To: design team
Subject: kick-off, picking robot for a grid warehouse

An operator of automated grocery warehouses stores totes in stacks under a grid of rails. It needs 500 robots a year that drive on the grid in both directions without turning, stop over a stack, fetch up the top tote and carry it to another cell.

**Grid and totes (fixed)**
- Cells are 760 x 560 mm, and a robot may work in every neighbouring cell. No part may reach outside 755 x 555 mm in plan, with or without a tote.
- Each robot has its own tracks, centred 18 mm inside the cell's boundary.
- Totes are 650 x 450 x 360 mm. Round the top runs an inward ledge, 35 mm wide and 8 mm thick. Locating holes for 20 mm pins lie at its corners, on 600 x 400 mm.
- The charging head comes from above. It needs two flat contacts, 152 mm between centres and 920 mm above the rails, for 40 A at 48 V.

**Targets**
- Tote with goods: 35 kg.
- Lowest tote rim: 6.5 m below the rails. Hoisting speed: 0.9 m/s.
- Totes may stand 8 mm out of place.
- Driving, laden: 3.5 m/s, with 2 m/s² of acceleration, in both directions.
- Change of direction: within 1 s.
- Height over everything: 1,200 mm at most.
- Empty mass: 170 kg at most, for the recovery crane. The crane lifts the robot, with its tote, at one point in the middle.

**Safety and service**
- If power fails at full speed, the robot stops within 6 m.
- The emergency stop must work without software.
- The battery is changed on the grid, from one side.
- The halls are dry but dusty.

Processes and suppliers are open.

The designer's answer:

## 52 mm of wall on every side

The tote must travel inside the robot's own cell. Between tote and permitted outline there remain (755 − 650)/2 = 52.5 mm at the ends, and the same at the sides. Wheels, drives, guides and structure must fit there. Everything bulky goes above the tote.

I allow 8 mm of air round the tote, so the cavity is 666 x 466 mm. Outward from it come a 2 mm liner, a 1 mm gap, an 8 mm carrier plate and a 32 mm wheel: 43 mm.

## Loads to design for

I budget 150 kg empty, so 185 kg laden.

- Four wheels carry the robot: 185 x 9.81 / 4 = 454 N each.
- Acceleration: 185 x 2 = 370 N, or 7.4 Nm at each 160 mm wheel.
- Two lifts carry the robot: 907 N each.
- Hoist: 35 kg plus about 6 kg of gripper, 402 N.

## Choices that set the layout

| Question | Chosen | Rejected | Why it loses |
|---|---|---|---|
| Wheel drive | motor inside each wheel | motor above, belt down | liner and gap 3, plate 8, pulley about 12 and tread 24 make 47 mm; 44.5 is free |
| Change of direction | four wheel carriers, each with a lift | fixed side wheels, only the end wheels move | the body rises at each change, so the contacts are at 920 mm on one wheel set only |
| Hoisting line | flat steel tape, wound on itself | 3 mm rope on a 100 mm drum | 7.6 m needs 24 turns, 73 mm wide, and the line wanders by as much |
| Hoist drive | one motor, two shafts | a motor for each line | four motors must be kept in step to hold the tote level |

## Wheels that hold their own motors

A frameless motor, 141 mm across, fits inside the 160 mm wheel. It gives 8 Nm continuously and 20 Nm at peak; 478 rpm is 4.0 m/s. The centres of the two 6003 bearings lie either side of the tread's centre line, so the wheel load does not overhang them. A lip seal keeps dust out.

There is no room for a friction brake. When power or the stop line drops, relays put each motor on resistors. This brake fades with speed and does not hold at rest, so the robot parks with all eight wheels down.

## Lifting a wheel set without bending its screw

Each carrier moves 30 mm. A 400 W servo on a screw of 5 mm lead gives 2π x 1.27 / 0.005 = 1,600 N, about 1,430 N after losses, against 907 N. Its 2 Nm brake holds the load's 907 x 0.005 / 2π = 0.72 Nm. The new set goes down before the old one rises, so the body keeps its height.

The screw stands 54 mm inside the carrier's mid-plane, which makes 907 x 0.054 = 49 Nm. A ball nut must not take that. Nut block and neck plate therefore form a slide on two 12 mm rails, and the carrier runs on two 15 mm rails on the corner posts.

Bolting slide and carrier together would tie four rails to one plate, although bends, extrusions and plates may add up to about 1.2 mm of error. A bronze dog in a slot joins them instead. It has 0.08 mm of play vertically and floats 1.5 mm each way in the other two directions.

## Four tapes that stay level

The tapes are 25 x 0.1 mm stainless strip. Each carries about 100 N, or 40 MPa. Bending over an 80 mm roller adds 193,000 x 0.1 / 80 = 241 MPa; spring-hard strip yields near 1,000. Fatigue is not shown: the front tapes bend one way on the spool and back on the roller. Their life is to be worked out and tested. All four coils shrink alike, from 50 to 47.5 mm radius, so the gripper stays level.

A 750 W servo drives through a 10:1 gearbox and 22:33 belts. That leaves 33 Nm at the shafts, 33 / 0.05 = 660 N of lift, at about 1.0 m/s.

Pointed pins find the tote before the plate lands. Four hooks then swing 12 mm under the ledge, driven by self-locking worm motors. Cones on the gripper dock in the deck, so the load cannot swing while driving.

## What each family is made of

At 500 robots there are 4,000 wheels a year, enough for dies. The large covers are needed once or twice per robot, so I form them from sheet.

| Pieces | Material | Process and what it asks |
|---|---|---|
| Wheel shell, stator hub | aluminium A380 | die cast, then turned from both sides |
| Tyre, hub cap | TPU | moulded; the tyre keys into two rim grooves |
| Corner posts, lift cheeks, lifting beam | 6063-T6 | extruded, machined; constant section |
| Carriers | 6061-T6, 8 mm | laser cut, bores and seats milled |
| Hoist cheeks, nut blocks, bearing plates | 6061-T6 | milled |
| Deck | S235, 5 mm | laser cut, bent |
| Neck plate | S235, 9 mm | laser cut, faced |
| Liners, trays, gripper plate | 5052-H32 | laser cut; all but the trays bent |
| Bands, hatches, hooks | stainless 304 | laser cut |
| Lid; covers | ABS; PC-ABS | thermoformed, trimmed; drafted walls |
| Rollers, gripper pins, latch bearings | acetal | machined |

Motors, gearbox, screws, rails, bearings, belts, battery, sensors and switches are bought.

## Current and signals to moving parts

Each carrier has its own drive board, so only one eight-core cable has to follow its stroke. The gripper is fed by 8 m of flat cable on a spring reel; it needs 7.73 m at full depth.

The 48 V, 36 Ah pack feeds the main board through a 50 A fuse, an isolator and a contactor. Four wheels at their rating draw 39 A, and the hoist never runs with them. The stop button has two contacts: one drops the contactor, the other the stop line, which supplies the brakes and wheel relays.

## Building it and getting back in

Posts go on the deck first, then hoist, lifts, wheel carriers, liners and gripper. Trays and boards follow, then top frame, battery, lifting beam and covers. The second cheek of each lift is tightened only after the slide has run down and set it. The ball nut is tightened last.

Wheel screws are reached through holes in the liners. A side door comes off with six screws and a quarter-turn lock. The battery then slides out after its plugs and two thumb screws are undone.

## Does it meet the brief?

| Target | Verdict |
|---|---|
| 755 x 555 mm | met as drawn: 754.4 over the vent screws, 553.5 over the lid's screws; not yet with tolerances |
| Height 1,200 mm | met: 1,088 |
| Empty mass 170 kg | met by estimate: 150; to be weighed |
| Contacts at 920 mm, 152 apart | met: 824 + 76 + 18 + 2 = 920, 2 x 76 = 152; their heating at 40 A is to be worked out and tested |
| Tracks 18 mm inside the cell | met: treads at 380 − 18 = 362 and 280 − 18 = 262 mm from the middle |
| 35 kg at 0.9 m/s | met by calculation: 660 N against 402; 1.0 m/s |
| Rim 6.5 m down | met: 7.6 m of travel from 0.41 m above the rails reaches 7.19 m |
| Tote 8 mm out of place | met by geometry for a still gripper: the pins catch 9.7 mm in any direction; sway and the robot's stopping error share the other 1.7 mm and are to be tested |
| 3.5 m/s, 2 m/s² | met by calculation for the motors: 4.0 m/s; 7.4 Nm of 20 peak. The tyres need a grip of 370 / 1,815 = 0.2 on average, and more on the wheels that acceleration unloads: to be tested on dusty rails |
| Change within 1 s | to be tested: 2 x 30 / 250 = 0.24 s plus ramps |
| Power-loss stop in 6 m | to be tested: estimated 4.5 m from 4 m/s |
| Stop without software | met by the wiring, as the button itself cuts both lines; to be tested |
| Battery from one side | met: the pack, 180 mm wide with its top at 752, clears the right door's opening, 536 wide and up to 775 under the lock bar |
| Dusty halls | to be tested: wheels have lip seals and guides have wipers, but the fans have no filters and must get them |
| Central lift by crane | met in strength: about 56 MPa in the beam's crown, which yields at 170, and 454 x 256 / 1,130 = 103 MPa in the top frame, which yields at 240; how far the frame bends is to be worked out and tested |

Weak spots still open:

- At the lift motor's peak of 4,300 N, each small guide block sees 4,300 x 54 / 36 / 2 = 3.2 kN, against a usual rating near 3.9 kN. The rail's M3 screws share that pull; their load must be worked out before release, and they need a test.
- Only 0.6 mm of length is left, and errors in bends and plates can use it up. The vent screws must be sunk as in the end covers, which leaves 3 mm, and the formed vent panels need a gauge.

One is a miss: the hoist's brake sits before the belts, so a broken belt would let one end of the tote fall, and inspecting belts does not rule that out. The need to hold the tote then is missed. Before release, each of the two hoist shafts must get a brake of its own that stops it if its belt breaks. With the load in the middle, each must hold 402 / 2 x 0.05 = 10 Nm, and give more to stop an end that already falls. Still to be worked out are that torque, a brake that gives it within the 60 mm between the shaft's axis and the battery tray, what trips it when a belt breaks, and its supply. The model does not have these two brakes yet.

design.py (build123d, millimetres) builds the pieces and their assembly, and ends with product, the parts list, where each made piece names the folder of its shop programs. Its other words: bodies: what moves as one, the first standing still; joins: how the copies of a body hold; joints: a tree, each at 0 in the pose drawn; stops: copies that meet at the end of a range; couples: gears, screws, belts and cables; rolls: how it runs on the floor; springs: their two ends; cables: drawn only; order: each copy with the way it comes from, and how far; show: about six seconds of the product at work; along: threaded on before the wire is fixed; carries: the load of its use; yearly: how many are made in a year; spec: the ratings, loads, sizes and flows of such a product; drives: what moves each axis; tools: tool points with their payload; harnesses: wires and cables with their ends, holds and runs, cut to length. Part 1 of 5:

FILE: design.py
"""Single-cell grid warehouse robot: eight hub wheels on four lifting carriers, and a tape hoist with a tote gripper."""
import functools
import math
from collections import namedtuple

from build123d import *


# The rail plane is z = 0. The robot is laid out with its vented front toward -y, and ROBOT turns that front to +x.
# On each of the four faces, u runs to the right, v up, and w outward from the carrier's inner face.
ROBOT = Rot(0, 0, 90)
FACES = ("front", "right", "back", "left")
END_FACE, SIDE_FACE = 336, 236
STROKE = 30
BOTH = (-1, 1)
UP, DOWN = (0, 0, 1), (0, 0, -1)
ON_BASE = (Align.CENTER, Align.CENTER, Align.MIN)

# ---------------------------------------------------------------- holes
PITCH = {3: 0.5, 4: 0.7, 5: 0.8, 6: 1, 8: 1.25, 10: 1.5, 16: 2}  # ISO 261
CLEARANCE = {3: 3.4, 4: 4.5, 5: 5.5, 6: 6.6, 8: 9, 10: 11, 16: 16.5}  # ISO 273
CLINCH_SHANK, GROMMET_HOLE, KEY_HOLE = 5.4, 40, 12
DOWEL_FIT, SMALL_DOWEL_IN, LARGE_DOWEL_IN = 0.02, 5, 7  # how deep the pins of 4 x 8 and 6 x 12 are pressed
DOWEL_EASE = 0.2
Drilling = namedtuple("Drilling", "at along d depth through thread pitch sink ream flat", defaults=(True, 0, 0, 0, False, False))


def tapped(size, at, depth, along=DOWN, through=True, pitch=None):
    pitch = pitch or PITCH[size]
    return Drilling(at, along, round(size - pitch + 0.01, 1), depth, through, size, pitch)


def clear(size, at, depth, along=DOWN):
    return Drilling(at, along, CLEARANCE[size], depth)


def sunk(size, at, depth, along=DOWN):
    """Clearance hole with the seat of an ISO 10642 head."""
    return Drilling(at, along, CLEARANCE[size], depth, sink=round(2.24 * size, 2))


def clinched(at, depth):
    """The hole for a self-clinching nut M4."""
    return Drilling((*at, depth), DOWN, CLINCH_SHANK, depth)


def dowel_seat(size, at, depth, along=DOWN):
    """Blind, and reamed for a pin that is pressed in so deep."""
    return Drilling(at, along, size - DOWEL_FIT, depth + 1, False, ream=True)


def dowel_hole(size, at, depth, along=DOWN):
    """Reamed through, to slide over a pin."""
    return Drilling(at, along, size + DOWEL_FIT, depth, ream=True)


def eased_hole(size, at, depth):
    """For the second pin of a pair: the first places the piece, and this one leaves room to set it square."""
    return Drilling(at, DOWN, size + DOWEL_EASE, depth)


def polar(centre, radius, angle):
    return centre[0] + radius * math.cos(math.radians(angle)), centre[1] + radius * math.sin(math.radians(angle))


def corners(x, y):
    return [(a * x, b * y) for a in BOTH for b in BOTH]


def bolt_circle(d, count=4, start=45):
    return [polar((0, 0), d / 2, start + 360 * k / count) for k in range(count)]


def symmetric(half):
    """The whole outline from its right half."""
    return [*half, *((-p[0], *p[1:]) for p in reversed(half))]


# ---------------------------------------------------------------- hub wheel (z from the carrier's outer face)
WHEEL_D, TREAD, TREAD_Z = 160, 24, 6
AXLE_V = WHEEL_D / 2
END_WHEEL_U, SIDE_WHEEL_U = 195, 205
WHEEL_W, RIM_R, RIM_LIP_R, DISH_R, DISC_Z = 32, 74.5, 77, 59, 28
CAP_D, CAP_Z = 37, 30.5
WHEEL_BEARING = (17, 22.8, 35, 10)  # 6003: bore, split, outside, width
WHEEL_BEARING_Z, BEARING_PRESS = (5.5, 17.5), 0.02
WHEEL_SEAT_R = (WHEEL_BEARING[2] - BEARING_PRESS) / 2
STATOR_BORE_R, STATOR_R, STACK_Z, STACK = 44, 63, 9, 14  # frameless outer-rotor motor
ROTOR_BORE_R, ROTOR_R, ROTOR_Z, ROTOR_W = 63.6, 70.5, 8, 16
HUB_PILOT_D, HUB_PILOT_L, HUB_PLATE, HUB_BOLT_CIRCLE, SEAL_SEAT_R = 32, 7.5, 4, 78, 67
HUB_BOSS = (5.1, 4.7, 12)  # radius at the foot and at the top, height
AXLE_SEAT_D, AXLE_HEAD_D, AXLE_PRESS = 20, 24, 0.05
AXLE_SEAT_R, JOURNAL_R = (AXLE_SEAT_D + AXLE_PRESS) / 2, (WHEEL_BEARING[0] - 0.01) / 2  # the inner rings stand still, and slide on
LEAD_BOSS, LEAD_BOSS_D, READ_HEAD, LEAD_Z = (-8, 53.5), 13.5, (8, 28), -4
PLUG_NOSE, PLUG_REACH, PLUG_EAR, PLUG_EAR_T = (11.7, 5.5, 6), 10, -11, 2  # the nose is that of an MR30 plug
RIM_GROOVES, RIM_GROOVE_R = ((9, 14), (22, 27)), RIM_R - 1  # the tyre is keyed into these, and into a knurl between them

SHELL_PROFILE = [(18, 5.5), (21.4, 5.5), (22.2, 26.5), (23.7, DISC_Z), (67.5, DISC_Z), (68.5, DISC_Z - 1), (68.7, ROTOR_Z + ROTOR_W),
                 (ROTOR_R, ROTOR_Z + ROTOR_W), (ROTOR_R, 2.3), (ROTOR_R + 0.5, 1.5), (RIM_R, 1.5), (RIM_R, TREAD_Z + TREAD),
                 (RIM_LIP_R, TREAD_Z + TREAD), (RIM_LIP_R, WHEEL_W - 1), (RIM_LIP_R - 2, WHEEL_W), (DISH_R + 3, WHEEL_W), (DISH_R, WHEEL_W - 1.5),
                 (18, CAP_Z), (WHEEL_SEAT_R, CAP_Z - 0.5), (WHEEL_SEAT_R, 17.5), (15.5, 17.5), (15.5, 15.5), (WHEEL_SEAT_R, 15.5), (WHEEL_SEAT_R, 6)]
TYRE_PROFILE = [(RIM_R, TREAD_Z), (AXLE_V - 2, TREAD_Z), (AXLE_V - 0.3, TREAD_Z + 2), (AXLE_V, TREAD_Z + 10), (AXLE_V, TREAD_Z + TREAD - 10),
                (AXLE_V - 0.3, TREAD_Z + TREAD - 2), (AXLE_V - 2, TREAD_Z + TREAD), (RIM_R, TREAD_Z + TREAD),
                *(p for low, high in RIM_GROOVES[::-1] for p in ((RIM_R, high), (RIM_GROOVE_R, high), (RIM_GROOVE_R, low), (RIM_R, low)))]
STATOR_HUB_PROFILE = [(12.5, -HUB_PILOT_L), (15.5, -HUB_PILOT_L), (HUB_PILOT_D / 2 - 0.02, 0.5 - HUB_PILOT_L), (HUB_PILOT_D / 2 - 0.02, 0), (69.5, 0), (69.5, 1),
                      (SEAL_SEAT_R, 1), (SEAL_SEAT_R, HUB_PLATE - 0.5), (SEAL_SEAT_R - 0.5, HUB_PLATE), (46, HUB_PLATE), (46, STACK_Z), (STATOR_BORE_R - 0.02, STACK_Z),
                      (STATOR_BORE_R - 0.02, 22.5), (STATOR_BORE_R - 0.5, 23), (40.5, 23), (39.8, HUB_PLATE, 1), (AXLE_SEAT_D / 2, HUB_PLATE), (AXLE_SEAT_D / 2, -4.5),
                      (AXLE_SEAT_D / 2 + 0.5, -5), (12.5, -5)]
AXLE_GROOVE = (8.1, 27.5, 28.6)  # DIN 471 for 17 mm: radius, from, to
AXLE_PROFILE = [(0, -7.3), (AXLE_HEAD_D / 2, -7.3), (AXLE_HEAD_D / 2, -5), (AXLE_SEAT_R, -5), (AXLE_SEAT_R, 5), (9.7, 5.5), (JOURNAL_R, 5.5),
                (JOURNAL_R, AXLE_GROOVE[1]), AXLE_GROOVE[:2], AXLE_GROOVE[::2], (JOURNAL_R, AXLE_GROOVE[2]), (JOURNAL_R, 29.5), (8, 30), (0, 30)]
CAP_GROOVE, SEAL_GRIP, SEAL_LIP = (18.3, 27.6, 29.2), 0.2, 0.4  # the groove takes the cap's barb: radius, from, to
CAP_PROFILE = [(0, CAP_Z), (15.9, CAP_Z, 0.5), (16.1, 27.8), (17.2, 27.8), (18.1, 28.9), (18.1, 29.15), (17.7, 29.15), (17.7, CAP_Z), (CAP_D / 2, CAP_Z),
               (CAP_D / 2 - 0.6, WHEEL_W), (0, WHEEL_W)]
STATOR_HUB_HOLES = [*(tapped(5, (*p, 0), 11, UP, False) for p in bolt_circle(HUB_BOLT_CIRCLE)),
                    tapped(3, (LEAD_BOSS[0], LEAD_BOSS[1] + PLUG_EAR, 0), 5, UP, False),
                    Drilling((*LEAD_BOSS, 0), UP, LEAD_BOSS_D + 0.5, HUB_PLATE), Drilling((*READ_HEAD, 0), UP, 8.1, HUB_PLATE)]

# ---------------------------------------------------------------- covers
COVER_WALL, COVER_RIM_W, COVER_DEPTH = 3, 9, 30
GRID_PITCH, GRID_COLUMNS, GRID_ROWS = 43, 11, 4
VENT_SIZE, VENT_CORNER, VENT_V, VENT_DEPTH = (530, 225), 38, 655.5, 16
VENT_HOLE, VENT_HOLE_R, VENT_ROW_V = 21, 3.5, 583
VENT_WINDOW = (-GRID_PITCH, 574, 28, 42)  # u, v, width, height
VENT_SCREWS = [(s * 191, v) for s in BOTH for v in (561, 742)]
END_COVER = dict(half=265, top=508, wheel=END_WHEEL_U, arch=86, low=22, corner=30)
DIMPLE, DIMPLE_DEPTH, DIMPLE_RUN, DIMPLE_ROW_V = 28, 3, 5, 324
END_COVER_SCREWS = [(c * GRID_PITCH, DIMPLE_ROW_V + r * GRID_PITCH) for c, r in ((-5, 0), (-5, 3), (5, 0), (5, 3), (0, 0), (0, 2))]
TONGUE_SCREW = (0, 59)
SKIRT = dict(half=293, top=265, wheel=SIDE_WHEEL_U, arch=91, low=27, corner=18)
SKIRT_SCREWS = [TONGUE_SCREW, (-262, 212), (262, 212), (-118, 180), (118, 180)]
PANEL_HALF, PANEL_V, PANEL_T = 283, (255, 715), 2.5
PANEL_SCREW_U, PANEL_SCREW_V = 275, (340, 520, 700)
PANEL_RAIL, PANEL_RAIL_V, PANEL_RAIL_U = (500, 20, 5), 273, (-240, -118, -95, 0, 95, 118, 240)
STRIP, STRIP_V, STRIP_U = (534, 15, 10), 723, (-250, -125, 0, 125, 250)
STRIP_LEG, STRIP_LEG_V, STRIP_LEG_U = (684, 5), 692, (-165, -55, 55, 165)  # the leg behind the panel: lower edge, thickness
BAND_T, BAND_TOP = 2, 811
SIDE_BAND_HALF, SIDE_BAND_LOW, SIDE_BAND_SCREW_U, SIDE_BAND_SCREW_V = 296, 705, 284, (742, 792)
HATCH_TOP, HATCH_GAP = 779, 1
LOCK_V, LOCK_D, LOCK_SQUARE, LOCK_CAM = 760, 36, 8, (18, 35, 3)  # the cam: width, reach, thickness
LOCK_BAR, LOCK_BAR_V, LOCK_BAR_U = (180, 25, 10), 787.5, 75
LOCK_GRIP = BAND_T + LOCK_BAR[2]
LID_Z, LID_CORNER, LID_EDGE = 808, 38, 10
LID_ROWS = [(0, 550, 692), (24, 547.5, 689.5), (97, 510, 652)]  # height, width, length
LID_H = LID_ROWS[-1][0]
LID_DRAFT = math.degrees(math.atan((LID_ROWS[0][1] - LID_ROWS[1][1]) / 2 / LID_ROWS[1][0]))
LAMP_AT, AERIALS_AT = (-128, 255), [(-181, 243), (-160, -284), (172, -246)]
LID_RECESS, AERIAL_H = 3, 176
LID_GAP, LID_WASHER = 2.5, (4.5, 11, 3)  # the forming stands clear of the frame on rubber washers
PLUGS_AT = [(-137, 125), (-168, 125)]
SWITCH_OPENING = [(104, -298), (226, -298), (226, -106), (150, -106), (104, -172)]
ISOLATOR_AT, STOP_AT, RESET_AT = (163, -171), (199, -274), (143, -236)
CHARGE_BASE, CHARGE_TOP, CHARGE_H, CHARGE_WELL_D = (232, 232), (156, 204), 18, (62, 76)
CHARGE_SLOT_W, CHARGE_SLOTS = 5, {32: corners(88, 40), 22: corners(95, 65) + corners(95, 82)}  # length: places
CHARGE_OPENING, CHARGE_SCREWS = (228, 233), corners(66, 31)
CONTACT, CONTACT_Y, CONTACT_STUD_X, RING_T = (150, 22, 2), 76, 55, 1
CONTACT_BUSH_D, CONTACT_BUSH_H = 9, COVER_WALL + 2
CONTACT_BUSH_PROFILE = [(2.6, 0), (CONTACT_BUSH_D / 2, 0), (CONTACT_BUSH_D / 2, COVER_WALL), (7, COVER_WALL), (7, CONTACT_BUSH_H), (2.6, CONTACT_BUSH_H)]
PILOT_CONTACT, PILOTS, WELL_SCREW_X, NUT_M5_H = (20, 16, 2), corners(45, 48), 24, 4.7

# ---------------------------------------------------------------- frame, inside
POST_X, POST_Y, POST_SIZE, POST_Z = 235, 297, (33, 23), (12, 812)  # the inner corner of the post at +x, +y
POST_PORT, POST_CORNER = (17, 11.5), 10
FIN, FIN_T, FIN_FROM = 29, 8, 298
LIP, LIP_T, LIP_TO = 15, 4, 806
Guide = namedtuple("Guide", "rail length holes block caps gap screws thread")  # rail: width, height; block: width, length, height
POST_GUIDE = Guide((15, 10), 160, (20, 60, 100, 140), (32, 27, 16), 42, 4, corners(12.5, 10), 4)  # MGN15
RAIL_V, END_RAIL_U, SIDE_RAIL_U, GUIDE_H, RAIL_SINK = 300, 244, 278, POST_GUIDE.block[2], 4.5
BLOCK_V, DATUM_V, DATUM_U = (323, 406), (310, 430), POST_GUIDE.rail[0] / 2 + 2  # each carrier's master rail, on a right post, is pushed against two pins
# A left post's pins stand back: its rail follows the carrier, and is tightened through it, lowered and nearly raised
RAIL_EASE, RAIL_KEY_D, RAIL_KEY_V = 0.3, 5, [RAIL_V + v - lift for v, lift in zip(POST_GUIDE.holes, (25, 0) * 2)]
DECK_Z, DECK_T, DECK_R, DECK_FLANGE, DECK_EAR = 510, 5, 6, 55, 70
DECK_HALF, DECK_FLANGE_HALF, DECK_SCREW_Z, DECK_DOWEL_Z = (POST_X, END_FACE - 1), (215, 320), (459, 492), (448, 481)
POST_DOWEL, POST_LEAD_IN = (6, 6), 14
TIE_T, TIE_R, TIE_Z, TIE_TAB_Z = 2, 2, (30, 220), (80, 190)  # the top edge stays under the carriers' cable ties
FLARE, FLARE_LEG, FLARE_HALF = 30, 14, (POST_X - 9, POST_Y - 3)  # the ties' lower edges and the posts' feet lead a swaying gripper in
SIDE_TIE_SCREW_Z, END_TIE_SCREW_Z = (50, 206), (100, 170)
END_BAND_Y = POST_Y + POST_SIZE[1]
END_BAND_LOW, END_BAND_SCREW_Z = 548, (565, 660)
CORNER_CAP_Z, CORNER_CAP_W, CORNER_CAP_T, CORNER_CAP_SCREW_Z = (700, LIP_TO), 44.5, 16, (724, 782)
PORT_X, PORT_Y = POST_X + POST_PORT[0], POST_Y + POST_PORT[1]
TOP_T, TOP_SIZE, TOP_CORNER, MOTOR_HATCH = 12, (538, 680), 33, 72
TOP_Z = POST_Z[1] + TOP_T
LID_SCREW_Z = TOP_Z - TOP_T / 2
BEAM_L, BEAM_H, BEAM_CROWN, BEAM_FOOT, BEAM_SCREWS = 470, 76, 8, 6, corners(218, 52)
BEAM_SECTION = [(36, BEAM_H - BEAM_CROWN, 3), (36, 0, 1), (62, 0, 1), (62, BEAM_FOOT, 1), (40, BEAM_FOOT, 3), (40, BEAM_H, 3)]
BRACKET_AT, BRACKET_SIZE, BRACKET_T, BRACKET_FOOT = (166, -202), (140, 212, 75), 2, 24
BRACKET_SCREWS = corners(45, 120)
RADIO_AT, RADIO_SCREW_X = (-135, -135), 58
FAN_AT, FAN_SCREWS = (144, 710), corners(35.75, 35.75)  # 80 mm fan
PIN_PROFILE = [(0, -30), (6.5, -30), (8, -28.5), (8, -8), (6.5, -8), (6.5, -4), (8, -4), (8, -COVER_WALL), (11, -COVER_WALL), (11, 0), (18, 0), (18, 4), (12, 12), (12, 42),
               (8, 47), (8, 74), (11, 74), (11, 82), (7, 94), (2.5, 102), (0, 102)]

POST_HOLES = [
    tapped(10, (*POST_PORT, POST_Z[1]), 23, DOWN, False),
    *(tapped(3, (END_RAIL_U - POST_X, POST_SIZE[1], RAIL_V + v), 8, (0, -1, 0), False) for v in POST_GUIDE.holes),
    *(tapped(3, (POST_SIZE[0], SIDE_RAIL_U - POST_Y, RAIL_V + v), FIN_T, (-1, 0, 0)) for v in POST_GUIDE.holes),
    *(tapped(3, (POST_SIZE[0], PANEL_SCREW_U - POST_Y, z), FIN_T, (-1, 0, 0)) for z in PANEL_SCREW_V),
    *(clear(4, (POST_SIZE[0], SIDE_BAND_SCREW_U - POST_Y, z), FIN_T, (-1, 0, 0)) for z in SIDE_BAND_SCREW_V),
    *(tapped(6, (0, POST_PORT[1], z), 14.5, (1, 0, 0)) for z in DECK_SCREW_Z),
    *(tapped(5, (0, POST_PORT[1], z), 14.5, (1, 0, 0)) for z in SIDE_TIE_SCREW_Z + END_TIE_SCREW_Z),
    *(tapped(5, (POST_PORT[0], POST_SIZE[1], z), 9, (0, -1, 0)) for z in END_BAND_SCREW_Z + CORNER_CAP_SCREW_Z)]
POST_DOWELS = {hand: [
    *(dowel_seat(4, (END_RAIL_U + datum - POST_X, POST_SIZE[1], v), SMALL_DOWEL_IN, (0, -1, 0)) for v in DATUM_V),
    *(dowel_seat(4, (POST_SIZE[0] - FIN_T, SIDE_RAIL_U + datum - POST_Y, v), SMALL_DOWEL_IN, (1, 0, 0)) for v in DATUM_V),
    *(dowel_seat(6, (0, POST_PORT[1], z), LARGE_DOWEL_IN, (1, 0, 0)) for z in DECK_DOWEL_Z),
    dowel_seat(6, (*POST_DOWEL, POST_Z[1]), LARGE_DOWEL_IN)] for hand, datum in ((1, DATUM_U), (-1, DATUM_U + RAIL_EASE))}
CORNER_CAP_HOLES = [sunk(5, (POST_PORT[0], POST_SIZE[1] + BAND_T + CORNER_CAP_T, z), CORNER_CAP_T, (0, -1, 0)) for z in CORNER_CAP_SCREW_Z]

# ---------------------------------------------------------------- wheel lift (origin on the deck at the screw's axis, y inward)
LIFT_INSET, SCREW_LEAD = 50, 5
CARRIER_T, CARRIER_LOW, NECK_HALF, NECK_TOP = 8, 30, 16.5, 544
# The post rails alone guide a carrier. A dog on the nut block moves it by a slot in its neck, which floats sideways and in and out.
NECK_FLOAT = 1.5  # each way
DOG_V, DOG_D, DOG_L, DOG_PLAY = 528, 20, CARRIER_T + 2 * NECK_FLOAT, 0.08
DOG_SLOT, DOG_SEAT = (DOG_D + 2 * NECK_FLOAT, 16, 4), (12, 6.5)  # width, height, corner; bore, depth
DOG_FLATS, DOG_SPIGOT_R, DOG_SPIGOT_L, DOG_LEAD_IN = DOG_SLOT[1] - DOG_PLAY, DOG_SEAT[0] / 2 - 0.02, 6, 0.5
DOG_PROFILE = [(CLEARANCE[6] / 2, -DOG_SPIGOT_L), (DOG_SPIGOT_R - DOG_LEAD_IN, -DOG_SPIGOT_L), (DOG_SPIGOT_R, DOG_LEAD_IN - DOG_SPIGOT_L), (DOG_SPIGOT_R, 0),
               (DOG_D / 2, 0), (DOG_D / 2, DOG_L), (CLEARANCE[6] / 2, DOG_L)]
NECK_SCREWS = [(s * 27, v) for s in BOTH for v in (523, 549)]
NUT_BLOCK_Z, NUT_BLOCK_H, NUT_BLOCK_HALF, NUT_BLOCK_FRONT, NUT_BLOCK_BACK = 6, 40, 34, NECK_FLOAT - LIFT_INSET, 22
NUT_D, NUT_BOLT_CIRCLE, NUT_FLANGE = 28, 38, 10  # DIN 69051 nut, 16 x 5
NUT_BORE = NUT_D + 1  # the nut centres on its screw before its flange is tightened
LIFT_CHEEK, LIFT_CHEEK_X, LIFT_SENSOR_Z = (14, 66, 96), 50, (10, 72)
LIFT_BOLTS, LIFT_DOWELS = corners(LIFT_CHEEK_X, 22), corners(LIFT_CHEEK_X, 14)
# Nut block and neck plate are a slide of their own: its four blocks take the dog's moment, so that the nut has only thrust.
NECK_GUIDE = Guide((12, 8), 104, (10, 35, 60, 85), (27, 22, 13), 35, 3, corners(10, 7.5), 3.5)  # MGN12
NECK_BLOCK_V, NECK_RAIL_Y, RAIL_SHOULDER = (529.5, 565.5), NUT_BLOCK_FRONT + NECK_GUIDE.block[2], (3, 2)
NECK_BLOCK_SCREWS = [(s * LIFT_CHEEK_X + u, block + v) for s in BOTH for block in NECK_BLOCK_V for u, v in NECK_GUIDE.screws]
BEARING_PLATE, SCREW_BEARING, BEARING_FLOOR, BEARING_SHOULDER_D = (116, 66, 27.5), (12, 19, 32, 10), 5, 27  # two 7201
LANTERN_D, LANTERN_H, LANTERN_SPIGOT = 80, 70, 3
Key = namedtuple("Key", "size length seat way")  # DIN 6885 A: its depth in the shaft and in the hub
KEY, MOTOR_KEY, SCREW_KEY = Key(6, 18, 3.5, 2.8), Key(5, 10, 3, 2.3), Key(3, 10, 1.8, 1.4)
LIFT_MOTOR = dict(flange=60, pilot=50, circle=70, hole=5.5, shaft=14, reach=30, length=118, plate=8, key=MOTOR_KEY, key_z=-24.5)
COUPLING_Z, COUPLING_L, COUPLING_HUB, SCREW_END_D = 140, 35, 11, 10  # the shafts end 13 apart, clear of the spider
COUPLING_SCREW_Z = (COUPLING_HUB / 2, COUPLING_L - COUPLING_HUB / 2)
COUPLING_BORES = ((SCREW_END_D, SCREW_KEY), (LIFT_MOTOR["shaft"], MOTOR_KEY))
BUFFER_D, UPPER_BUFFER = 12, LIFT_CHEEK[2] - NUT_BLOCK_Z - NUT_BLOCK_H - STROKE
LANTERN_Z = LIFT_CHEEK[2] + BEARING_FLOOR + 2 * SCREW_BEARING[3] + LANTERN_SPIGOT  # 0.5 clear of the plate, so that the screws nip the rings
LANTERN_PROFILE = [(BEARING_SHOULDER_D / 2, -LANTERN_SPIGOT), (15.6, -LANTERN_SPIGOT), (15.98, 0.4 - LANTERN_SPIGOT), (15.98, 0), (LANTERN_D / 2 - 0.5, 0), (LANTERN_D / 2, 0.5),
                   (LANTERN_D / 2, LANTERN_H - 0.5), (LANTERN_D / 2 - 0.5, LANTERN_H), (25.5, LANTERN_H), (25, LANTERN_H - 0.5), (25, 8), (BEARING_SHOULDER_D / 2, 8)]
LANTERN_HOLES = [*(Drilling((*p, LANTERN_H), DOWN, 6, LANTERN_H) for p in bolt_circle(LIFT_MOTOR["circle"])),
                 *(Drilling((0, -LANTERN_D / 2, COUPLING_Z + z - LANTERN_Z), (0, 1, 0), 12, 17) for z in COUPLING_SCREW_Z)]
NUT_BLOCK_TOP_HOLES = [tapped(5, (*p, NUT_BLOCK_H), 12, DOWN, False) for p in bolt_circle(NUT_BOLT_CIRCLE)]
DOG_SEAT_Z = DOG_V - DECK_Z - NUT_BLOCK_Z
NUT_BLOCK_SEAT = Drilling((0, NUT_BLOCK_FRONT, DOG_SEAT_Z), (0, 1, 0), *DOG_SEAT, False, sink=DOG_SEAT[0] + 2 * DOG_LEAD_IN, flat=True)
NUT_BLOCK_SIDE_HOLES = [*(tapped(6, (u, NUT_BLOCK_FRONT, v - DECK_Z - NUT_BLOCK_Z), 15, (0, 1, 0), False) for u, v in NECK_SCREWS),
                        tapped(6, (0, NUT_BLOCK_FRONT + DOG_SEAT[1], DOG_SEAT_Z), 15, (0, 1, 0), False)]
NECK_PIN_D, NECK_PIN_U, NECK_PIN_GAP = 6, 8, 0.4  # two pins place the neck plate, and the carrier until its dog is in
NECK_PIN_V = NECK_TOP + NECK_PIN_GAP + NECK_PIN_D / 2
NUT_BLOCK_DOWELS = [dowel_seat(NECK_PIN_D, (s * NECK_PIN_U, NUT_BLOCK_FRONT, NECK_PIN_V - DECK_Z - NUT_BLOCK_Z), LARGE_DOWEL_IN, (0, 1, 0)) for s in BOTH]
BEARING_PLATE_HOLES = [*(clear(6, (*p, BEARING_PLATE[2]), BEARING_PLATE[2]) for p in LIFT_BOLTS),
                       *(dowel_hole(4, (*p, BEARING_PLATE[2]), BEARING_PLATE[2]) for p in LIFT_DOWELS[::2]),
                       *(tapped(5, (*p, BEARING_PLATE[2]), 16, DOWN, False) for p in bolt_circle(LIFT_MOTOR["circle"]))]
LIFT_CHEEK_HOLES = [tapped(8, (4, 0, z), 8, (-1, 0, 0), pitch=1) for z in LIFT_SENSOR_Z]
LIFT_RAIL_HOLES = [tapped(3, (0, NECK_RAIL_Y, z), 12, (0, 1, 0)) for z in NECK_GUIDE.holes]
LIFT_CHEEK_DOWELS = [*(dowel_seat(4, (0, y, 0), SMALL_DOWEL_IN, UP) for _, y in LIFT_DOWELS[:2]), dowel_seat(4, (0, LIFT_DOWELS[0][1], LIFT_CHEEK[2]), SMALL_DOWEL_IN)]
NECK_PLATE_T, NECK_PLATE_HALF, NECK_PLATE_V = 9, 66, (514, 569, 580)  # its foot, and the tops of its bridge and ears

# ---------------------------------------------------------------- carriers and what rides on them
BOARD, WHEEL_BOARD, BOARD_HOLES, BOARD_PILLAR = (170, 100, 1.6), (210, 100, 1.6), corners(80, 27), 6
CARRIER_BOARD_V = 155
MOTOR_PORT_U, ENCODER_PORT_U, SENSOR_PORT_U, LINK_PORT_U, LATCH_PORT_U = 56, 26, 62, 20, 16
MICRO_FIT_PEG, MINI_FIT_PEG, MEGA_FIT_PEG = 4.6, (6.3, 6.6), (5.7, 8.6)  # Molex 43045, 5569 and 76825
BUS_PORT_PITCH, MAIN_PORT_V = 22, -42
MAIN_PORTS = {name: -54 + 17 * k for k, name in enumerate(("coil", "fan", "pack", "stop", "reset", "lamp", "radio", "pilot"))}
MAIN_STUDS = {"VMOT": (-77, 2), "VBAT": (-77, -14), "GND": (-72, -40)}
LEAD_WINDOW = (16, 21, 128)  # half width, from and to above the axle
END_RISER_U, SIDE_RISER_U, BUS_TIE, LEAD_TIE, BUS_D, CLIP_REACH = -140, 245, (62, 272), (140, 238), 8.8, 7
LASER_AT, LASER_SCREW_U = (62, 50), 11
ODOMETER_D, ODOMETER_AT, ARM_PIVOT, ARM_T = 55, (-87, 27.5), (-30, 41), 11.8
ARM_STOP_U, ARM_SPRING_U, ARM_HALF, ENCODER_D, ODOMETER_ARCH = -45, -59, 8, 20, 66
SPRING_D, SPRING_WIRE, SPRING_FITTED, SPRING_FREE, SPRING_POCKET = 8, 0.8, 24, 34, 3
SEAT, SEAT_SCREW_U = (32, 14, 12), 10.5
SEAT_V = ARM_PIVOT[1] + ARM_HALF + SPRING_FITTED - 2 * SPRING_POCKET + SEAT[1] / 2
ARM_SWING, ARM_STOP_SHIFT = (-5, 2.5), -0.35  # the wheel follows the rail 5 up and 2.5 down
ARM_EYE = (ODOMETER_AT[0] - ARM_PIVOT[0], ODOMETER_AT[1] - ARM_PIVOT[1])
ARM_FACE_HOLES = [Drilling((0, 0, ARM_T), DOWN, 8, ARM_T, ream=True), Drilling((ARM_STOP_U - ARM_PIVOT[0], ARM_STOP_SHIFT, ARM_T), DOWN, 6, ARM_T)]
ARM_EDGE_HOLES = [Drilling((ARM_SPRING_U - ARM_PIVOT[0], ARM_HALF, 6), (0, -1, 0), 8.5, SPRING_POCKET, False, flat=True)]
SEAT_FACE_HOLES = [clear(4, (s * SEAT_SCREW_U, 0, SEAT[2]), SEAT[2]) for s in BOTH]
SEAT_EDGE_HOLES = [Drilling((0, -SEAT[1] / 2, 6), (0, 1, 0), 8.5, SPRING_POCKET, False, flat=True)]
ODOMETER_PROFILE = [(3.4, 0), (24.5, 0), (25, 0.5), (25, 9.5), (24.5, 10), (3.4, 10), (3, 9.6), (3, 0.4)]
ODOMETER_HOLES, ENCODER_FLAT = [Drilling((0, 25, 5), (0, -1, 0), 4.5, 11, False), tapped(4, (0, 14, 5), 12, (0, -1, 0))], 2.5
END_CARRIER_HALF = [(240, CARRIER_LOW, 20), (262, 62, 20), (262, 470, 12), (NECK_PLATE_HALF, 506, 8), (NECK_HALF, 506, 5), (NECK_HALF, NECK_TOP, 5)]
SIDE_CARRIER_HALF = [(250, CARRIER_LOW, 20), (275, 62, 20), (275, 280, 12), (295, 300, 6), (295, 430, 6), (NECK_PLATE_HALF, 502, 12), (NECK_HALF, 502, 5), (NECK_HALF, NECK_TOP, 5)]
END_CARRIER_WINDOW = [(45, 298, 15), (198, 298, 15), (198, 440, 15), (45, 465, 15)]
SIDE_CARRIER_WINDOW = [(45, 298, 15), (235, 298, 15), (235, 405, 15), (45, 462, 15)]
BLOCK_SEAT_D, BLOCK_SEAT_DEPTH = 6.5, 1  # spot faces for the guide blocks' screws


def block_screws(end):
    return [(s * (END_RAIL_U if end else SIDE_RAIL_U) + u, block + v) for s in BOTH for block in BLOCK_V for u, v in POST_GUIDE.screws]


def block_seats(end):
    """On the face that looks away from the guide blocks."""
    return [Drilling((*p, CARRIER_T if end else 0), DOWN if end else UP, BLOCK_SEAT_D, BLOCK_SEAT_DEPTH, False, flat=True) for p in block_screws(end)]


def carrier_holes(end):
    """Drilled from the inner face."""
    wheel, rail = (END_WHEEL_U, END_RAIL_U) if end else (SIDE_WHEEL_U, SIDE_RAIL_U)
    threads = [*((3, (u, CARRIER_BOARD_V + v)) for u, v in BOARD_HOLES), *((3, (LASER_AT[0] + s * LASER_SCREW_U, LASER_AT[1])) for s in BOTH),
               (6, ARM_PIVOT), *((4, (ARM_SPRING_U + s * SEAT_SCREW_U, SEAT_V)) for s in BOTH),
               *([(3, TONGUE_SCREW), *((4, p) for p in END_COVER_SCREWS)] if end else [(3, p) for p in SKIRT_SCREWS])]
    return [*(sunk(5, (s * wheel + u, AXLE_V + v, 0), CARRIER_T, UP) for s in BOTH for u, v in bolt_circle(HUB_BOLT_CIRCLE)),
            *(clear(3, (*p, 0), CARRIER_T, UP) for p in block_screws(end)),
            *(Drilling((rail if end else -rail, v, 0), UP, RAIL_KEY_D, CARRIER_T) for v in (RAIL_KEY_V if end else RAIL_KEY_V[:-1])),  # a side carrier ends under the top screw
            *(tapped(size, (*p, 0), CARRIER_T, UP) for size, p in threads),
            Drilling((ARM_STOP_U, ARM_PIVOT[1], 0), UP, 3.98, CARRIER_T, ream=True)]


# ---------------------------------------------------------------- hoist (heights above the deck)
HOIST_TRAVEL, HOIST_GEARING = 7600, 10
SHAFT_Y, SHAFT_H, SHAFT_D, SHAFT_HALF = 200, 90, 20, 190.5
SHAFT_GAP, COLLAR_R = 6, 12  # each shaft is two halves; a new belt passes between them
MUFF, MUFF_SEAT, MUFF_SCREWS = (42, 65), 5.5, corners(14, 17)
BELT_PITCH, BELT_LENGTH, BELT_W, SMALL_TEETH, LARGE_TEETH, PULLEY_W = 8, 640, 12, 22, 33, 21  # 8MGT, carbon cord: 240 N at rest, 1130 N at the peak, of 1600 allowed
SMALL_R, LARGE_R = (teeth * BELT_PITCH / (2 * math.pi) - 0.8 for teeth in (SMALL_TEETH, LARGE_TEETH))
MOTOR_H, PULLEY_X = 46.8, (88, 109)
BELT_SPAN, BELT_BACK = math.hypot(SHAFT_Y, SHAFT_H - MOTOR_H), 2.5
BELT_SLOPES = [math.degrees(math.atan2(SHAFT_H - MOTOR_H, side * SHAFT_Y)) for side in BOTH]
IDLER_R, IDLER_AT = 28, Vector(100, -33.7)  # on the back of the slack span: along and across the line from the small pulley to the large
IDLERS = [IDLER_AT.rotate(Axis.Z, slope) + Vector(0, MOTOR_H) for slope in BELT_SLOPES]
IDLER_POST, IDLER_SLOT, IDLER_FEET = (40, 125, 12), 25, 13
IDLER_POST_X = (PULLEY_X[1], PULLEY_X[1] - IDLER_POST[2])
IDLER_POST_HOLES = [tapped(6, (s * IDLER_FEET, 0, IDLER_POST[2] / 2), 14, (0, 1, 0), False) for s in BOTH]
CHEEK_X, CHEEK_T, CHEEK_H = 137, 16, 150
HOIST_BEARING = (20, 27, 42, 12)  # 6004
HOIST_SEAT_D = HOIST_BEARING[2] - BEARING_PRESS
ROLLER_AT, ROLLER_R, ROLLER_FLANGE_R = (61, 12), 40, 43  # 800 times as wide as the tape is thick
CHEEK_OUTLINE = [(-31, 0, 2), (114, 0, 2), (114, 40, 8), (48, 85, 12), (48, CHEEK_H, 2), (5, CHEEK_H, 10), (-31, 112, 15)]
CHEEK_FEET, CHEEK_DOWELS, CHEEK_PILLAR = (-20, 88), (-5, 103), 35
SPOOL_R, CORE_R, COIL_R, TAPE_W, TAPE_T, SPOOL_L = 54, 47, 50, 25, 0.1, 38
SPOOL_X = CHEEK_X + CHEEK_T
TAPE_Z = 21
TAPE_X, TAPE_Y = SPOOL_X + TAPE_Z, SHAFT_Y + ROLLER_AT[0] + ROLLER_R
KEEPER, KEEPER_GAP = (6, 55), 0.5  # pins just outside the flanges keep a slack tape on its roller and its spool
KEEPERS = [polar(at, radius + KEEPER_GAP + KEEPER[0] / 2, angle) for at, radius, angle in ((ROLLER_AT, ROLLER_FLANGE_R, 20), ((0, SHAFT_H), SPOOL_R, 250))]
KEYWAY_TO = SHAFT_D / 2 + KEY.way
COLLAR_X, SHAFT_SEAT_R, SHAFT_END_R = (PULLEY_X[1] + PULLEY_W, SPOOL_X - HOIST_BEARING[3]), (SHAFT_D + 0.01) / 2, (SHAFT_D - 0.02) / 2
SHAFT_PROFILE = [(0, SHAFT_GAP / 2), (9.5, SHAFT_GAP / 2), (SHAFT_D / 2, SHAFT_GAP / 2 + 0.5), (SHAFT_D / 2, COLLAR_X[0]), (COLLAR_R, COLLAR_X[0]), (COLLAR_R, COLLAR_X[1]),
                 (SHAFT_SEAT_R, COLLAR_X[1]), (SHAFT_SEAT_R, SPOOL_X), (SHAFT_END_R, SPOOL_X), (SHAFT_END_R, SHAFT_HALF - 0.5), (9.5, SHAFT_HALF), (0, SHAFT_HALF)]
SHAFT_KEYS = (MUFF_SCREWS[-1][1], *(x + PULLEY_W / 2 for x in PULLEY_X), TAPE_X)
SPOOL_PROFILE = [(10.5, 4), (SPOOL_R, 4), (SPOOL_R, 8), (CORE_R, 8), (CORE_R, 34), (SPOOL_R, 34), (SPOOL_R, SPOOL_L), (10.5, SPOOL_L), (10, SPOOL_L - 0.5), (10, 4.5)]
SPOOL_HOLES = [*(Drilling((*p, SPOOL_L), DOWN, 20, SPOOL_L - 4) for p in bolt_circle(58, 6, 30)), tapped(4, (CORE_R, 0, TAPE_Z), 12, (-1, 0, 0), False)._replace(sink=9.6)]
ROLLER_PROFILE = [(5.1, 0.2), (9, 0.2), (9, 5), (ROLLER_FLANGE_R, 5), (ROLLER_FLANGE_R, 8), (ROLLER_R, 8), (ROLLER_R, 34), (ROLLER_FLANGE_R, 34), (ROLLER_FLANGE_R, 37),
                  (9, 37), (9, 39.8), (5.1, 39.8)]
MOUNT_X, MOUNT_T, MOUNT_FEET = 70, 15, 43
MOUNT_OUTLINE = symmetric([(55, 0, 2), (55, 45, 10), (32, 92, 15)])
GEARBOX = dict(d=80, pilot=60, circle=70, length=85, adapter=30, reach=59.5)
HOIST_MOTOR = dict(flange=80, pilot=70, circle=90, hole=6.6, shaft=19, reach=35, length=140, plate=10, key=KEY, key_z=-20)
MOUNT_FACE_HOLES = [sunk(6, (x, MOTOR_H + y, MOUNT_T), MOUNT_T) for x, y in bolt_circle(GEARBOX["circle"])]
MOUNT_EDGE_HOLES = [tapped(8, (s * MOUNT_FEET, 0, MOUNT_T / 2), 18, (0, 1, 0), False) for s in BOTH]
REEL_AT, REEL_H, REEL_SCREWS = (10, 112), 68, [(-38, -30), (-38, 30)]
REEL_BED_R, REEL_R, REEL_FLANGE_R, FLAT_CABLE = 30, 63, 66, (17, 1.2)  # 8 m of flat cable build up from the bed to radius 63
FLAT_CABLE_AT, TOP_SENSOR_AT = (REEL_AT[0], REEL_AT[1] - REEL_R - 1), (-190, 110)


def cheek_holes(hand):
    face = [tapped(8, (hand * ROLLER_AT[0], ROLLER_AT[1], CHEEK_T), CHEEK_T), *(Drilling((hand * x, y, CHEEK_T), DOWN, KEEPER[0] - DOWEL_FIT, CHEEK_T, ream=True) for x, y in KEEPERS)]
    edges = [*(tapped(8, (hand * x, 0, CHEEK_T / 2), 18, (0, 1, 0), False) for x in CHEEK_FEET), tapped(8, (hand * CHEEK_PILLAR, CHEEK_H, CHEEK_T / 2), 18, (0, -1, 0), False)]
    dowels = [dowel_seat(6, (hand * x, 0, CHEEK_T / 2), LARGE_DOWEL_IN, (0, 1, 0)) for x in CHEEK_DOWELS]
    return face, edges, dowels


# ---------------------------------------------------------------- gripper (z from the plate's underside)
TOTE_W, TOTE_L, TOTE_LEDGE, TOTE_RIM, TOTE_HANG, PAYLOAD_KG = 450, 650, 35, 8, 1, 35
GRIPPER_Z, GRIPPER_HALF, GRIPPER_T, GRIPPER_R = 411, (TOTE_W / 2, TOTE_L / 2), 4, 5
GRIPPER_FLANGE_HALF, GRIPPER_FOLD, GRIPPER_LEG = (205, 305), 115, 20  # the flanges lean in from the tote's outline
LATCH_X, LATCH_Z, LATCH_D, LATCH_FLATS, LATCH_SWING = TOTE_W / 2 - TOTE_LEDGE, 28, 12, 9, 22
HOOK_Y, HOOK_T, HOOK_SLOT = 200, 6, (-26.5, -1.7)
GRIPPER_FOOT = 3.3  # it lands on the tote's ledge with the heads of its four levelling screws, ISO 7380 M6
HOOK_TOE = LATCH_Z + GRIPPER_FOOT + TOTE_HANG + TOTE_RIM
HOOK_OUTLINE = [(-12, 12, 10), (-12, -HOOK_TOE - 11, 4), (3, -HOOK_TOE - 11, 3), (12, -HOOK_TOE - 3, 1), (12, -HOOK_TOE, 1), (-2, -HOOK_TOE, 1.5), (-2, -19, 4), (12, -8, 6), (12, 12, 10)]
LATCH_BLOCK, LATCH_BLOCK_SCREW = (36, 38, 20), 12
LATCH_BLOCK_Y = HOOK_Y - 0.3 - LATCH_BLOCK[2]
LATCH_BLOCK_FACE_HOLES = [Drilling((0, LATCH_Z - GRIPPER_T, LATCH_BLOCK[2]), DOWN, 12.1, LATCH_BLOCK[2], sink=13.1)]
LATCH_BLOCK_EDGE_HOLES = [tapped(4, (s * LATCH_BLOCK_SCREW, 0, LATCH_BLOCK[2] / 2), 14, (0, 1, 0), False) for s in BOTH]
LATCH_MOTOR_SCREWS, LATCH_SCREW_Z = [(-12, -10), (12, 10)], 20
LOCATING_PINS = corners(200, 300)
LOCATING_PIN_PROFILE = [(0, -44), (0.3, -44), (3, -39), (10, -12), (10, 0), (0, 0)]  # the point finds a tote that stands 10 aside
DOCKS, DOCK_D, DOCK_PLAY, DOCK_CUSHION, DOCK_STRETCH = corners(160, 82), 30, 1, (36, 4), 1
DOCK_H = DECK_Z - DECK_T - GRIPPER_Z - GRIPPER_T - DOCK_CUSHION[1]
DOCK_PROFILE = [(0, 0), (DOCK_CUSHION[0] / 2, 0), (DOCK_CUSHION[0] / 2, DOCK_H), (DOCK_D / 2, DOCK_H), (DOCK_D / 2, DOCK_H + 10), (2, DOCK_H + 34), (0, DOCK_H + 34)]
DOCK_HOLES = [tapped(6, (0, 0, 0), 23, UP, False)]
CLAMP, CLAMP_Z, CLAMP_SCREW_X, JAW = (44, 14, 32), 14, 17, (44, 20, 4)
CLAMP_SCREW_Z = CLAMP[2] - JAW[1] / 2
CLAMP_HOLES = [tapped(6, (0, 0, 0), 22, UP, False), *(tapped(4, (s * CLAMP_SCREW_X, CLAMP[1] / 2, CLAMP_SCREW_Z), CLAMP[1], (0, -1, 0)) for s in BOTH)]
GRIPPER_BOARD, GRIPPER_BOARD_AT, GRIPPER_BOARD_HOLES = (70, 70, 1.6), (0, -40), corners(30, 30)
LANDED_SENSOR_AT, SOCKET_SCREW_X = (0, -300), 12  # the sensor looks at the tote's ledge
GRIPPER_HOLES = [
    *(sunk(4, (a * LATCH_X + s * LATCH_BLOCK_SCREW, b * (LATCH_BLOCK_Y + LATCH_BLOCK[2] / 2), 0), GRIPPER_T, UP) for a, b in corners(1, 1) for s in BOTH),
    *(sunk(4, (s * (LATCH_X + x), s * y, 0), GRIPPER_T, UP) for s in BOTH for x, y in LATCH_MOTOR_SCREWS),
    *(sunk(4, (FLAT_CABLE_AT[0] + s * SOCKET_SCREW_X, FLAT_CABLE_AT[1], 0), GRIPPER_T, UP) for s in BOTH),
    *(clear(6, (*p, GRIPPER_T), GRIPPER_T) for p in LOCATING_PINS + DOCKS + corners(TAPE_X, TAPE_Y - CLAMP[1] / 2)),
    *(tapped(3, (GRIPPER_BOARD_AT[0] + x, GRIPPER_BOARD_AT[1] + y, GRIPPER_T), GRIPPER_T) for x, y in GRIPPER_BOARD_HOLES),
    tapped(8, (*LANDED_SENSOR_AT, GRIPPER_T), GRIPPER_T, pitch=1)]

# ---------------------------------------------------------------- battery and electrics
BATTERY, BATTERY_AT = (380, 180, 87), (-32, -134)  # 104 upright cells of 21 x 70; it slides out under its straps, through the right door
BATTERY_FOOT, BATTERY_SCREWS = (28, 3), [(BATTERY[0] / 2 + 15, s * 70) for s in BOTH]
STRAP_X, STRAP_W, STRAP_T, STRAP_FOOT, STRAP_PLAY = 120, 30, 2, 22, 1
STRAP = (BATTERY[1] + STRAP_PLAY + 2 * STRAP_T, BATTERY[2] + STRAP_PLAY + STRAP_T)
STRAP_SCREW = STRAP[0] / 2 + 14
STRAP_SCREWS = [(x, BATTERY_AT[1] + y) for x, y in corners(STRAP_X, STRAP_SCREW)]
TRAY_SIZE, BATTERY_TRAY_T, BOARD_TRAY_T, TRAY_PILLAR = (448, 610), 5, 3, 95
BATTERY_TRAY_Z = DECK_Z + CHEEK_H
BATTERY_Z = BATTERY_TRAY_Z + BATTERY_TRAY_T
BOARD_TRAY_Z = BATTERY_Z + TRAY_PILLAR
TRAY_TOP = BOARD_TRAY_Z + BOARD_TRAY_T
TRAY_PILLARS = corners(CHEEK_X + CHEEK_T / 2, SHAFT_Y + CHEEK_PILLAR)
TRAY_BOARDS = {"lift A": (-170, -135, -90), "lift B": (170, 135, 90), "hoist": (-170, 135, -90), "main": (170, -135, 90)}  # x, y, angle

BOARD_SUPPORT_AT = (TRAY_BOARDS["main"][0] - MAIN_PORT_V - 3, TRAY_BOARDS["main"][1] + 6)  # bears the push on the main board's upright sockets
CONTACTOR_AT, FUSE_AT, RESISTOR_AT, RESISTOR = (88, -272), (178, -275), (40, 130), (335, 60, 30)
CONTACTOR_SCREW_X, FUSE_SCREW_X, RESISTOR_SCREW_X, RESISTOR_BODY = 26, 33, 158, 300
LIFT_AXES = [(0, LIFT_INSET - END_FACE), (SIDE_FACE - LIFT_INSET, 0), (0, END_FACE - LIFT_INSET), (LIFT_INSET - SIDE_FACE, 0)]
HOIST_RISER, SENSOR_RISERS = (-82, 268), [(-95, -275), (95, 275)]
CHARGE_PORT = (-72, 18)
# cable ties: x, y, the cable's heading
BOARD_TRAY_TIES = {"front": [(-80, -255, 35)], "left": [(-150, -256, 0)], "lift A": [], "hoist": [(-36, 0, -90)], "back": [(85, 262, -150), (-12, 0, -90)],
                   "right": [(150, 256, 180), (12, 0, -90)], "lift B": [(36, 0, -90)]}
SENSOR_TIES, CHARGE_TIES = [(-175, -256, 160), (175, 256, -20)], [(10, 50, 0), (100, 56, 0)]
DECK_TIES = [(-110, 135, 90), (-84, 135, 90)]
BATTERY_TRAY_HOLES = [*(tapped(5, (*p, BATTERY_TRAY_T), BATTERY_TRAY_T) for p in STRAP_SCREWS + [(RESISTOR_AT[0] + s * RESISTOR_SCREW_X, RESISTOR_AT[1]) for s in BOTH]),
                      *(tapped(6, (BATTERY_AT[0] + x, BATTERY_AT[1] + y, BATTERY_TRAY_T), BATTERY_TRAY_T) for x, y in BATTERY_SCREWS)]
POWER_SCREWS = [*((CONTACTOR_AT[0] + s * CONTACTOR_SCREW_X, CONTACTOR_AT[1]) for s in BOTH), *((FUSE_AT[0] + s * FUSE_SCREW_X, FUSE_AT[1]) for s in BOTH)]
BOARD_TRAY_HOLES = [*(clinched(p, BOARD_TRAY_T) for p in POWER_SCREWS), tapped(3, (*BOARD_SUPPORT_AT, BOARD_TRAY_T), BOARD_TRAY_T),
                    *(tapped(3, (x + v, y + u, BOARD_TRAY_T), BOARD_TRAY_T) for x, y, _ in TRAY_BOARDS.values() for u, v in BOARD_HOLES)]
# The first cheek of each lift places it; the foot of the second has room to follow the slide.
DECK_HOLES = [*(hole(size, tuple(Vector(axis) + Vector(p).rotate(Axis.Z, 90 * k)), DECK_T) for k, axis in enumerate(LIFT_AXES)
                for hole, size, places in ((clear, 6, LIFT_BOLTS), (dowel_hole, 4, LIFT_DOWELS[:1]), (eased_hole, 4, LIFT_DOWELS[1:2]), (clear, 4, LIFT_DOWELS[2:])) for p in places),
              *(hole(size, (*p, 0), DECK_T) for hole, size, places in ((clear, 8, CHEEK_FEET), (dowel_hole, 6, CHEEK_DOWELS[:1]), (eased_hole, 6, CHEEK_DOWELS[1:]))
                for y in places for p in corners(CHEEK_X + CHEEK_T / 2, SHAFT_Y + y)),
              *(clear(6, (x + IDLER_POST[2] / 2, idler.X + s * IDLER_FEET, 0), DECK_T) for x, idler in zip(IDLER_POST_X, IDLERS) for s in BOTH),
              *(clear(8, (MOUNT_X + MOUNT_T / 2, s * MOUNT_FEET, 0), DECK_T) for s in BOTH),
              *(tapped(5, (REEL_AT[0] + x, REEL_AT[1] + y, 0), DECK_T) for x, y in REEL_SCREWS), tapped(8, (*TOP_SENSOR_AT, 0), DECK_T, pitch=1)]
DECK_FLANGE_HOLES = [hole(6, (a * POST_X, b * PORT_Y, z - DECK_Z), DECK_T, (-a, 0, 0)) for a, b in corners(1, 1)
                     for hole, heights in ((clear, DECK_SCREW_Z), (dowel_hole, DECK_DOWEL_Z)) for z in heights]


def lid_screw(k):
    """Seat of the screw in the middle of the lid's lower edge on face k, square to the drafted wall."""
    out = LID_ROWS[0][1 if k % 2 else 2] / 2 - (LID_SCREW_Z - LID_Z) * math.tan(math.radians(LID_DRAFT))
    return Rot(0, 0, 90 * k) * Pos(0, -out, LID_SCREW_Z) * Rot(90 - LID_DRAFT, 0, 0)


def point(place, *local):
    return tuple(round(v, 3) for v in (place * Pos(*local)).position)


def heading(place, local=UP):
    return tuple(round(v, 6) + 0.0 for v in (place * Pos(*local)).position - place.position)


LID_HOLES = [clear(5, point(Pos(0, 0, -LID_Z) * lid_screw(k), 0, 0, 0), COVER_WALL + 0.5, heading(lid_screw(k), DOWN)) for k in range(4)]
TOP_FRAME_HOLES = [*(clear(10, (*p, TOP_T), TOP_T) for p in corners(PORT_X, PORT_Y)), *(tapped(8, (*p, TOP_T), TOP_T) for p in BEAM_SCREWS),
                   *(tapped(5, (BRACKET_AT[0] + x, BRACKET_AT[1] + y, TOP_T), TOP_T) for x, y in BRACKET_SCREWS),
                   *(tapped(4, (RADIO_AT[0] + s * RADIO_SCREW_X, RADIO_AT[1], TOP_T), TOP_T) for s in BOTH),
                   *(tapped(4, point(Pos(0, 0, -POST_Z[1]) * lid_screw(k), 0, 0, 0.2 - COVER_WALL - LID_GAP), 12, heading(lid_screw(k), DOWN), False) for k in range(4)),
                   *(dowel_hole(6, (*p, TOP_T), TOP_T) for p in corners(POST_X + POST_DOWEL[0], POST_Y + POST_DOWEL[1]))]
BEAM_HOLES = [*(clear(8, (*p, BEAM_FOOT), BEAM_FOOT) for p in BEAM_SCREWS), clear(16, (0, 0, BEAM_H), BEAM_CROWN),
              *(tapped(4, (*p, BEAM_H), BEAM_CROWN) for p in [(s * WELL_SCREW_X, 0) for s in BOTH] + CHARGE_SCREWS)]
END_TIE_HOLES = [clear(5, (s * POST_X, z, PORT_Y - DECK_HALF[1]), TIE_T, (-s, 0, 0)) for s in BOTH for z in END_TIE_SCREW_Z]
END_BAND_HOLES = [*(clear(5, (s * PORT_X, v, BAND_T), BAND_T) for s in BOTH for v in END_BAND_SCREW_Z + CORNER_CAP_SCREW_Z),
                  *(clinched(p, BAND_T) for p in VENT_SCREWS), *(clinched((FAN_AT[0] + u, FAN_AT[1] + v), BAND_T) for u, v in FAN_SCREWS)]
SIDE_BAND_NUTS, HATCH_NUTS = [(s * SIDE_BAND_SCREW_U, v) for s in BOTH for v in SIDE_BAND_SCREW_V], [(u, STRIP_V) for u in STRIP_U]
SIDE_BAND_HOLES = [*(clinched(p, BAND_T) for p in SIDE_BAND_NUTS), *(clear(5, (s * LOCK_BAR_U, LOCK_BAR_V, BAND_T), BAND_T) for s in BOTH)]
HATCH_HOLES = [*(clinched(p, BAND_T) for p in HATCH_NUTS), Drilling((0, LOCK_V, BAND_T), DOWN, 22.3, BAND_T)]
LOCK_BAR_HOLES = [tapped(5, (s * LOCK_BAR_U, 0, LOCK_BAR[2]), LOCK_BAR[2]) for s in BOTH]
DOOR_SCREWS = [*((u, PANEL_RAIL_V) for u in PANEL_RAIL_U), *((u, STRIP_LEG_V) for u in STRIP_LEG_U)]
PANEL_HOLES = [sunk(3, (*p, PANEL_T), PANEL_T) for p in [(s * PANEL_SCREW_U, v) for s in BOTH for v in PANEL_SCREW_V] + DOOR_SCREWS]
PANEL_RAIL_HOLES = [tapped(3, (u, 0, PANEL_RAIL[2]), PANEL_RAIL[2]) for u in PANEL_RAIL_U]
STRIP_HOLES = [*(clear(4, (u, 0, STRIP[2]), STRIP[2]) for u in STRIP_U), *(tapped(3, (u, STRIP_LEG_V - STRIP_V, FIN_T), STRIP_LEG[1]) for u in STRIP_LEG_U)]
SWITCH_HOLES = [(ISOLATOR_AT, 45), *(((ISOLATOR_AT[0] + s * 28, ISOLATOR_AT[1]), 4.5) for s in BOTH), (STOP_AT, 22.3), (RESET_AT, 12.3), (AERIALS_AT[2], 12.3)]  # 22.3: IEC 60947-5-1


# ================================================================ sketches and features that several pieces use
def outline(points, plane=Plane.XY):
    """A closed outline through (x, y) or (x, y, corner radius)."""
    plain = [tuple(p[:2]) for p in points]
    if sum(a[0] * b[1] - a[1] * b[0] for a, b in zip(plain, plain[1:] + plain[:1])) < 0:
        plain.reverse()
    with BuildSketch(plane) as sketch:
        Polygon(*plain, align=None)
        for x, y, radius in (p for p in points if len(p) > 2):
            fillet(sketch.vertices().sort_by_distance((x, y, 0))[0], radius)
    return sketch.sketch


def half_section(profile):
    return outline(profile, Plane.XZ)


def rounded(width, length, radius, z=0, at=(0, 0), angle=0):
    with BuildSketch(Plane.XY.offset(z)) as sketch:
        with Locations(at):
            RectangleRounded(width, length, radius, rotation=angle)
    return sketch.sketch


def hexagon(flats, z=0):
    with BuildSketch(Plane.XY.offset(z)) as sketch:
        RegularPolygon(flats / 2, 6, major_radius=False)
    return sketch.sketch


def drill_depth(hole):
    """A blind thread is drilled three pitches deeper."""
    return hole.depth + (0 if hole.through else 3 * hole.pitch)


@functools.cache
def hole_body(hole):
    radius, end = (hole.thread or hole.d) / 2, drill_depth(hole)
    profile = [(0, 0), *([(hole.sink / 2, 0), (radius, radius - hole.sink / 2)] if hole.sink else [(radius, 0)]), (radius, -hole.depth)]
    if end > hole.depth:
        profile += [(hole.d / 2, -hole.depth), (hole.d / 2, -end)]
    with BuildPart() as body:
        revolve(half_section([*profile, (0, -end - (0 if hole.through or hole.flat else 0.3 * hole.d))]), Axis.Z)
    return body.part


def drill(holes):
    """Cuts the holes from the part that is being built."""
    add([Plane(h.at, z_dir=-Vector(h.along)).location * hole_body(h._replace(at=None, along=None)) for h in holes], mode=Mode.SUBTRACT)


def rod(d, z0, z1, at=((0, 0),), mode=Mode.ADD):
    """Adds or cuts upright cylinders."""
    with Locations(*((x, y, z0) for x, y in at)):
        Cylinder(d / 2, z1 - z0, align=ON_BASE, mode=mode)


def slab(x, y, z, mode=Mode.ADD):
    """Adds or cuts a box, given from and to along each axis."""
    with Locations((min(x), min(y), min(z))):
        Box(*(abs(b - a) for a, b in (x, y, z)), align=Align.MIN, mode=mode)


def flange_section(plane, outside, height, thickness, radius):
    """A quarter bend and its leg, on a sheet whose outer face is at 0. The signs of outside and height give the side and the way."""
    a, b, bend = math.copysign(1, outside), math.copysign(1, height), radius + thickness
    with BuildSketch(plane) as sketch:
        with Locations((outside - a * bend, b * bend)):
            Circle(bend)
            Circle(radius, mode=Mode.SUBTRACT)
        with Locations((outside - a * bend / 2, b * bend / 2)):
            Rectangle(bend, bend, mode=Mode.INTERSECT)
        with Locations((outside - a * thickness / 2, (height + b * bend) / 2)):
            Rectangle(thickness, abs(height) - bend)
    return sketch.sketch
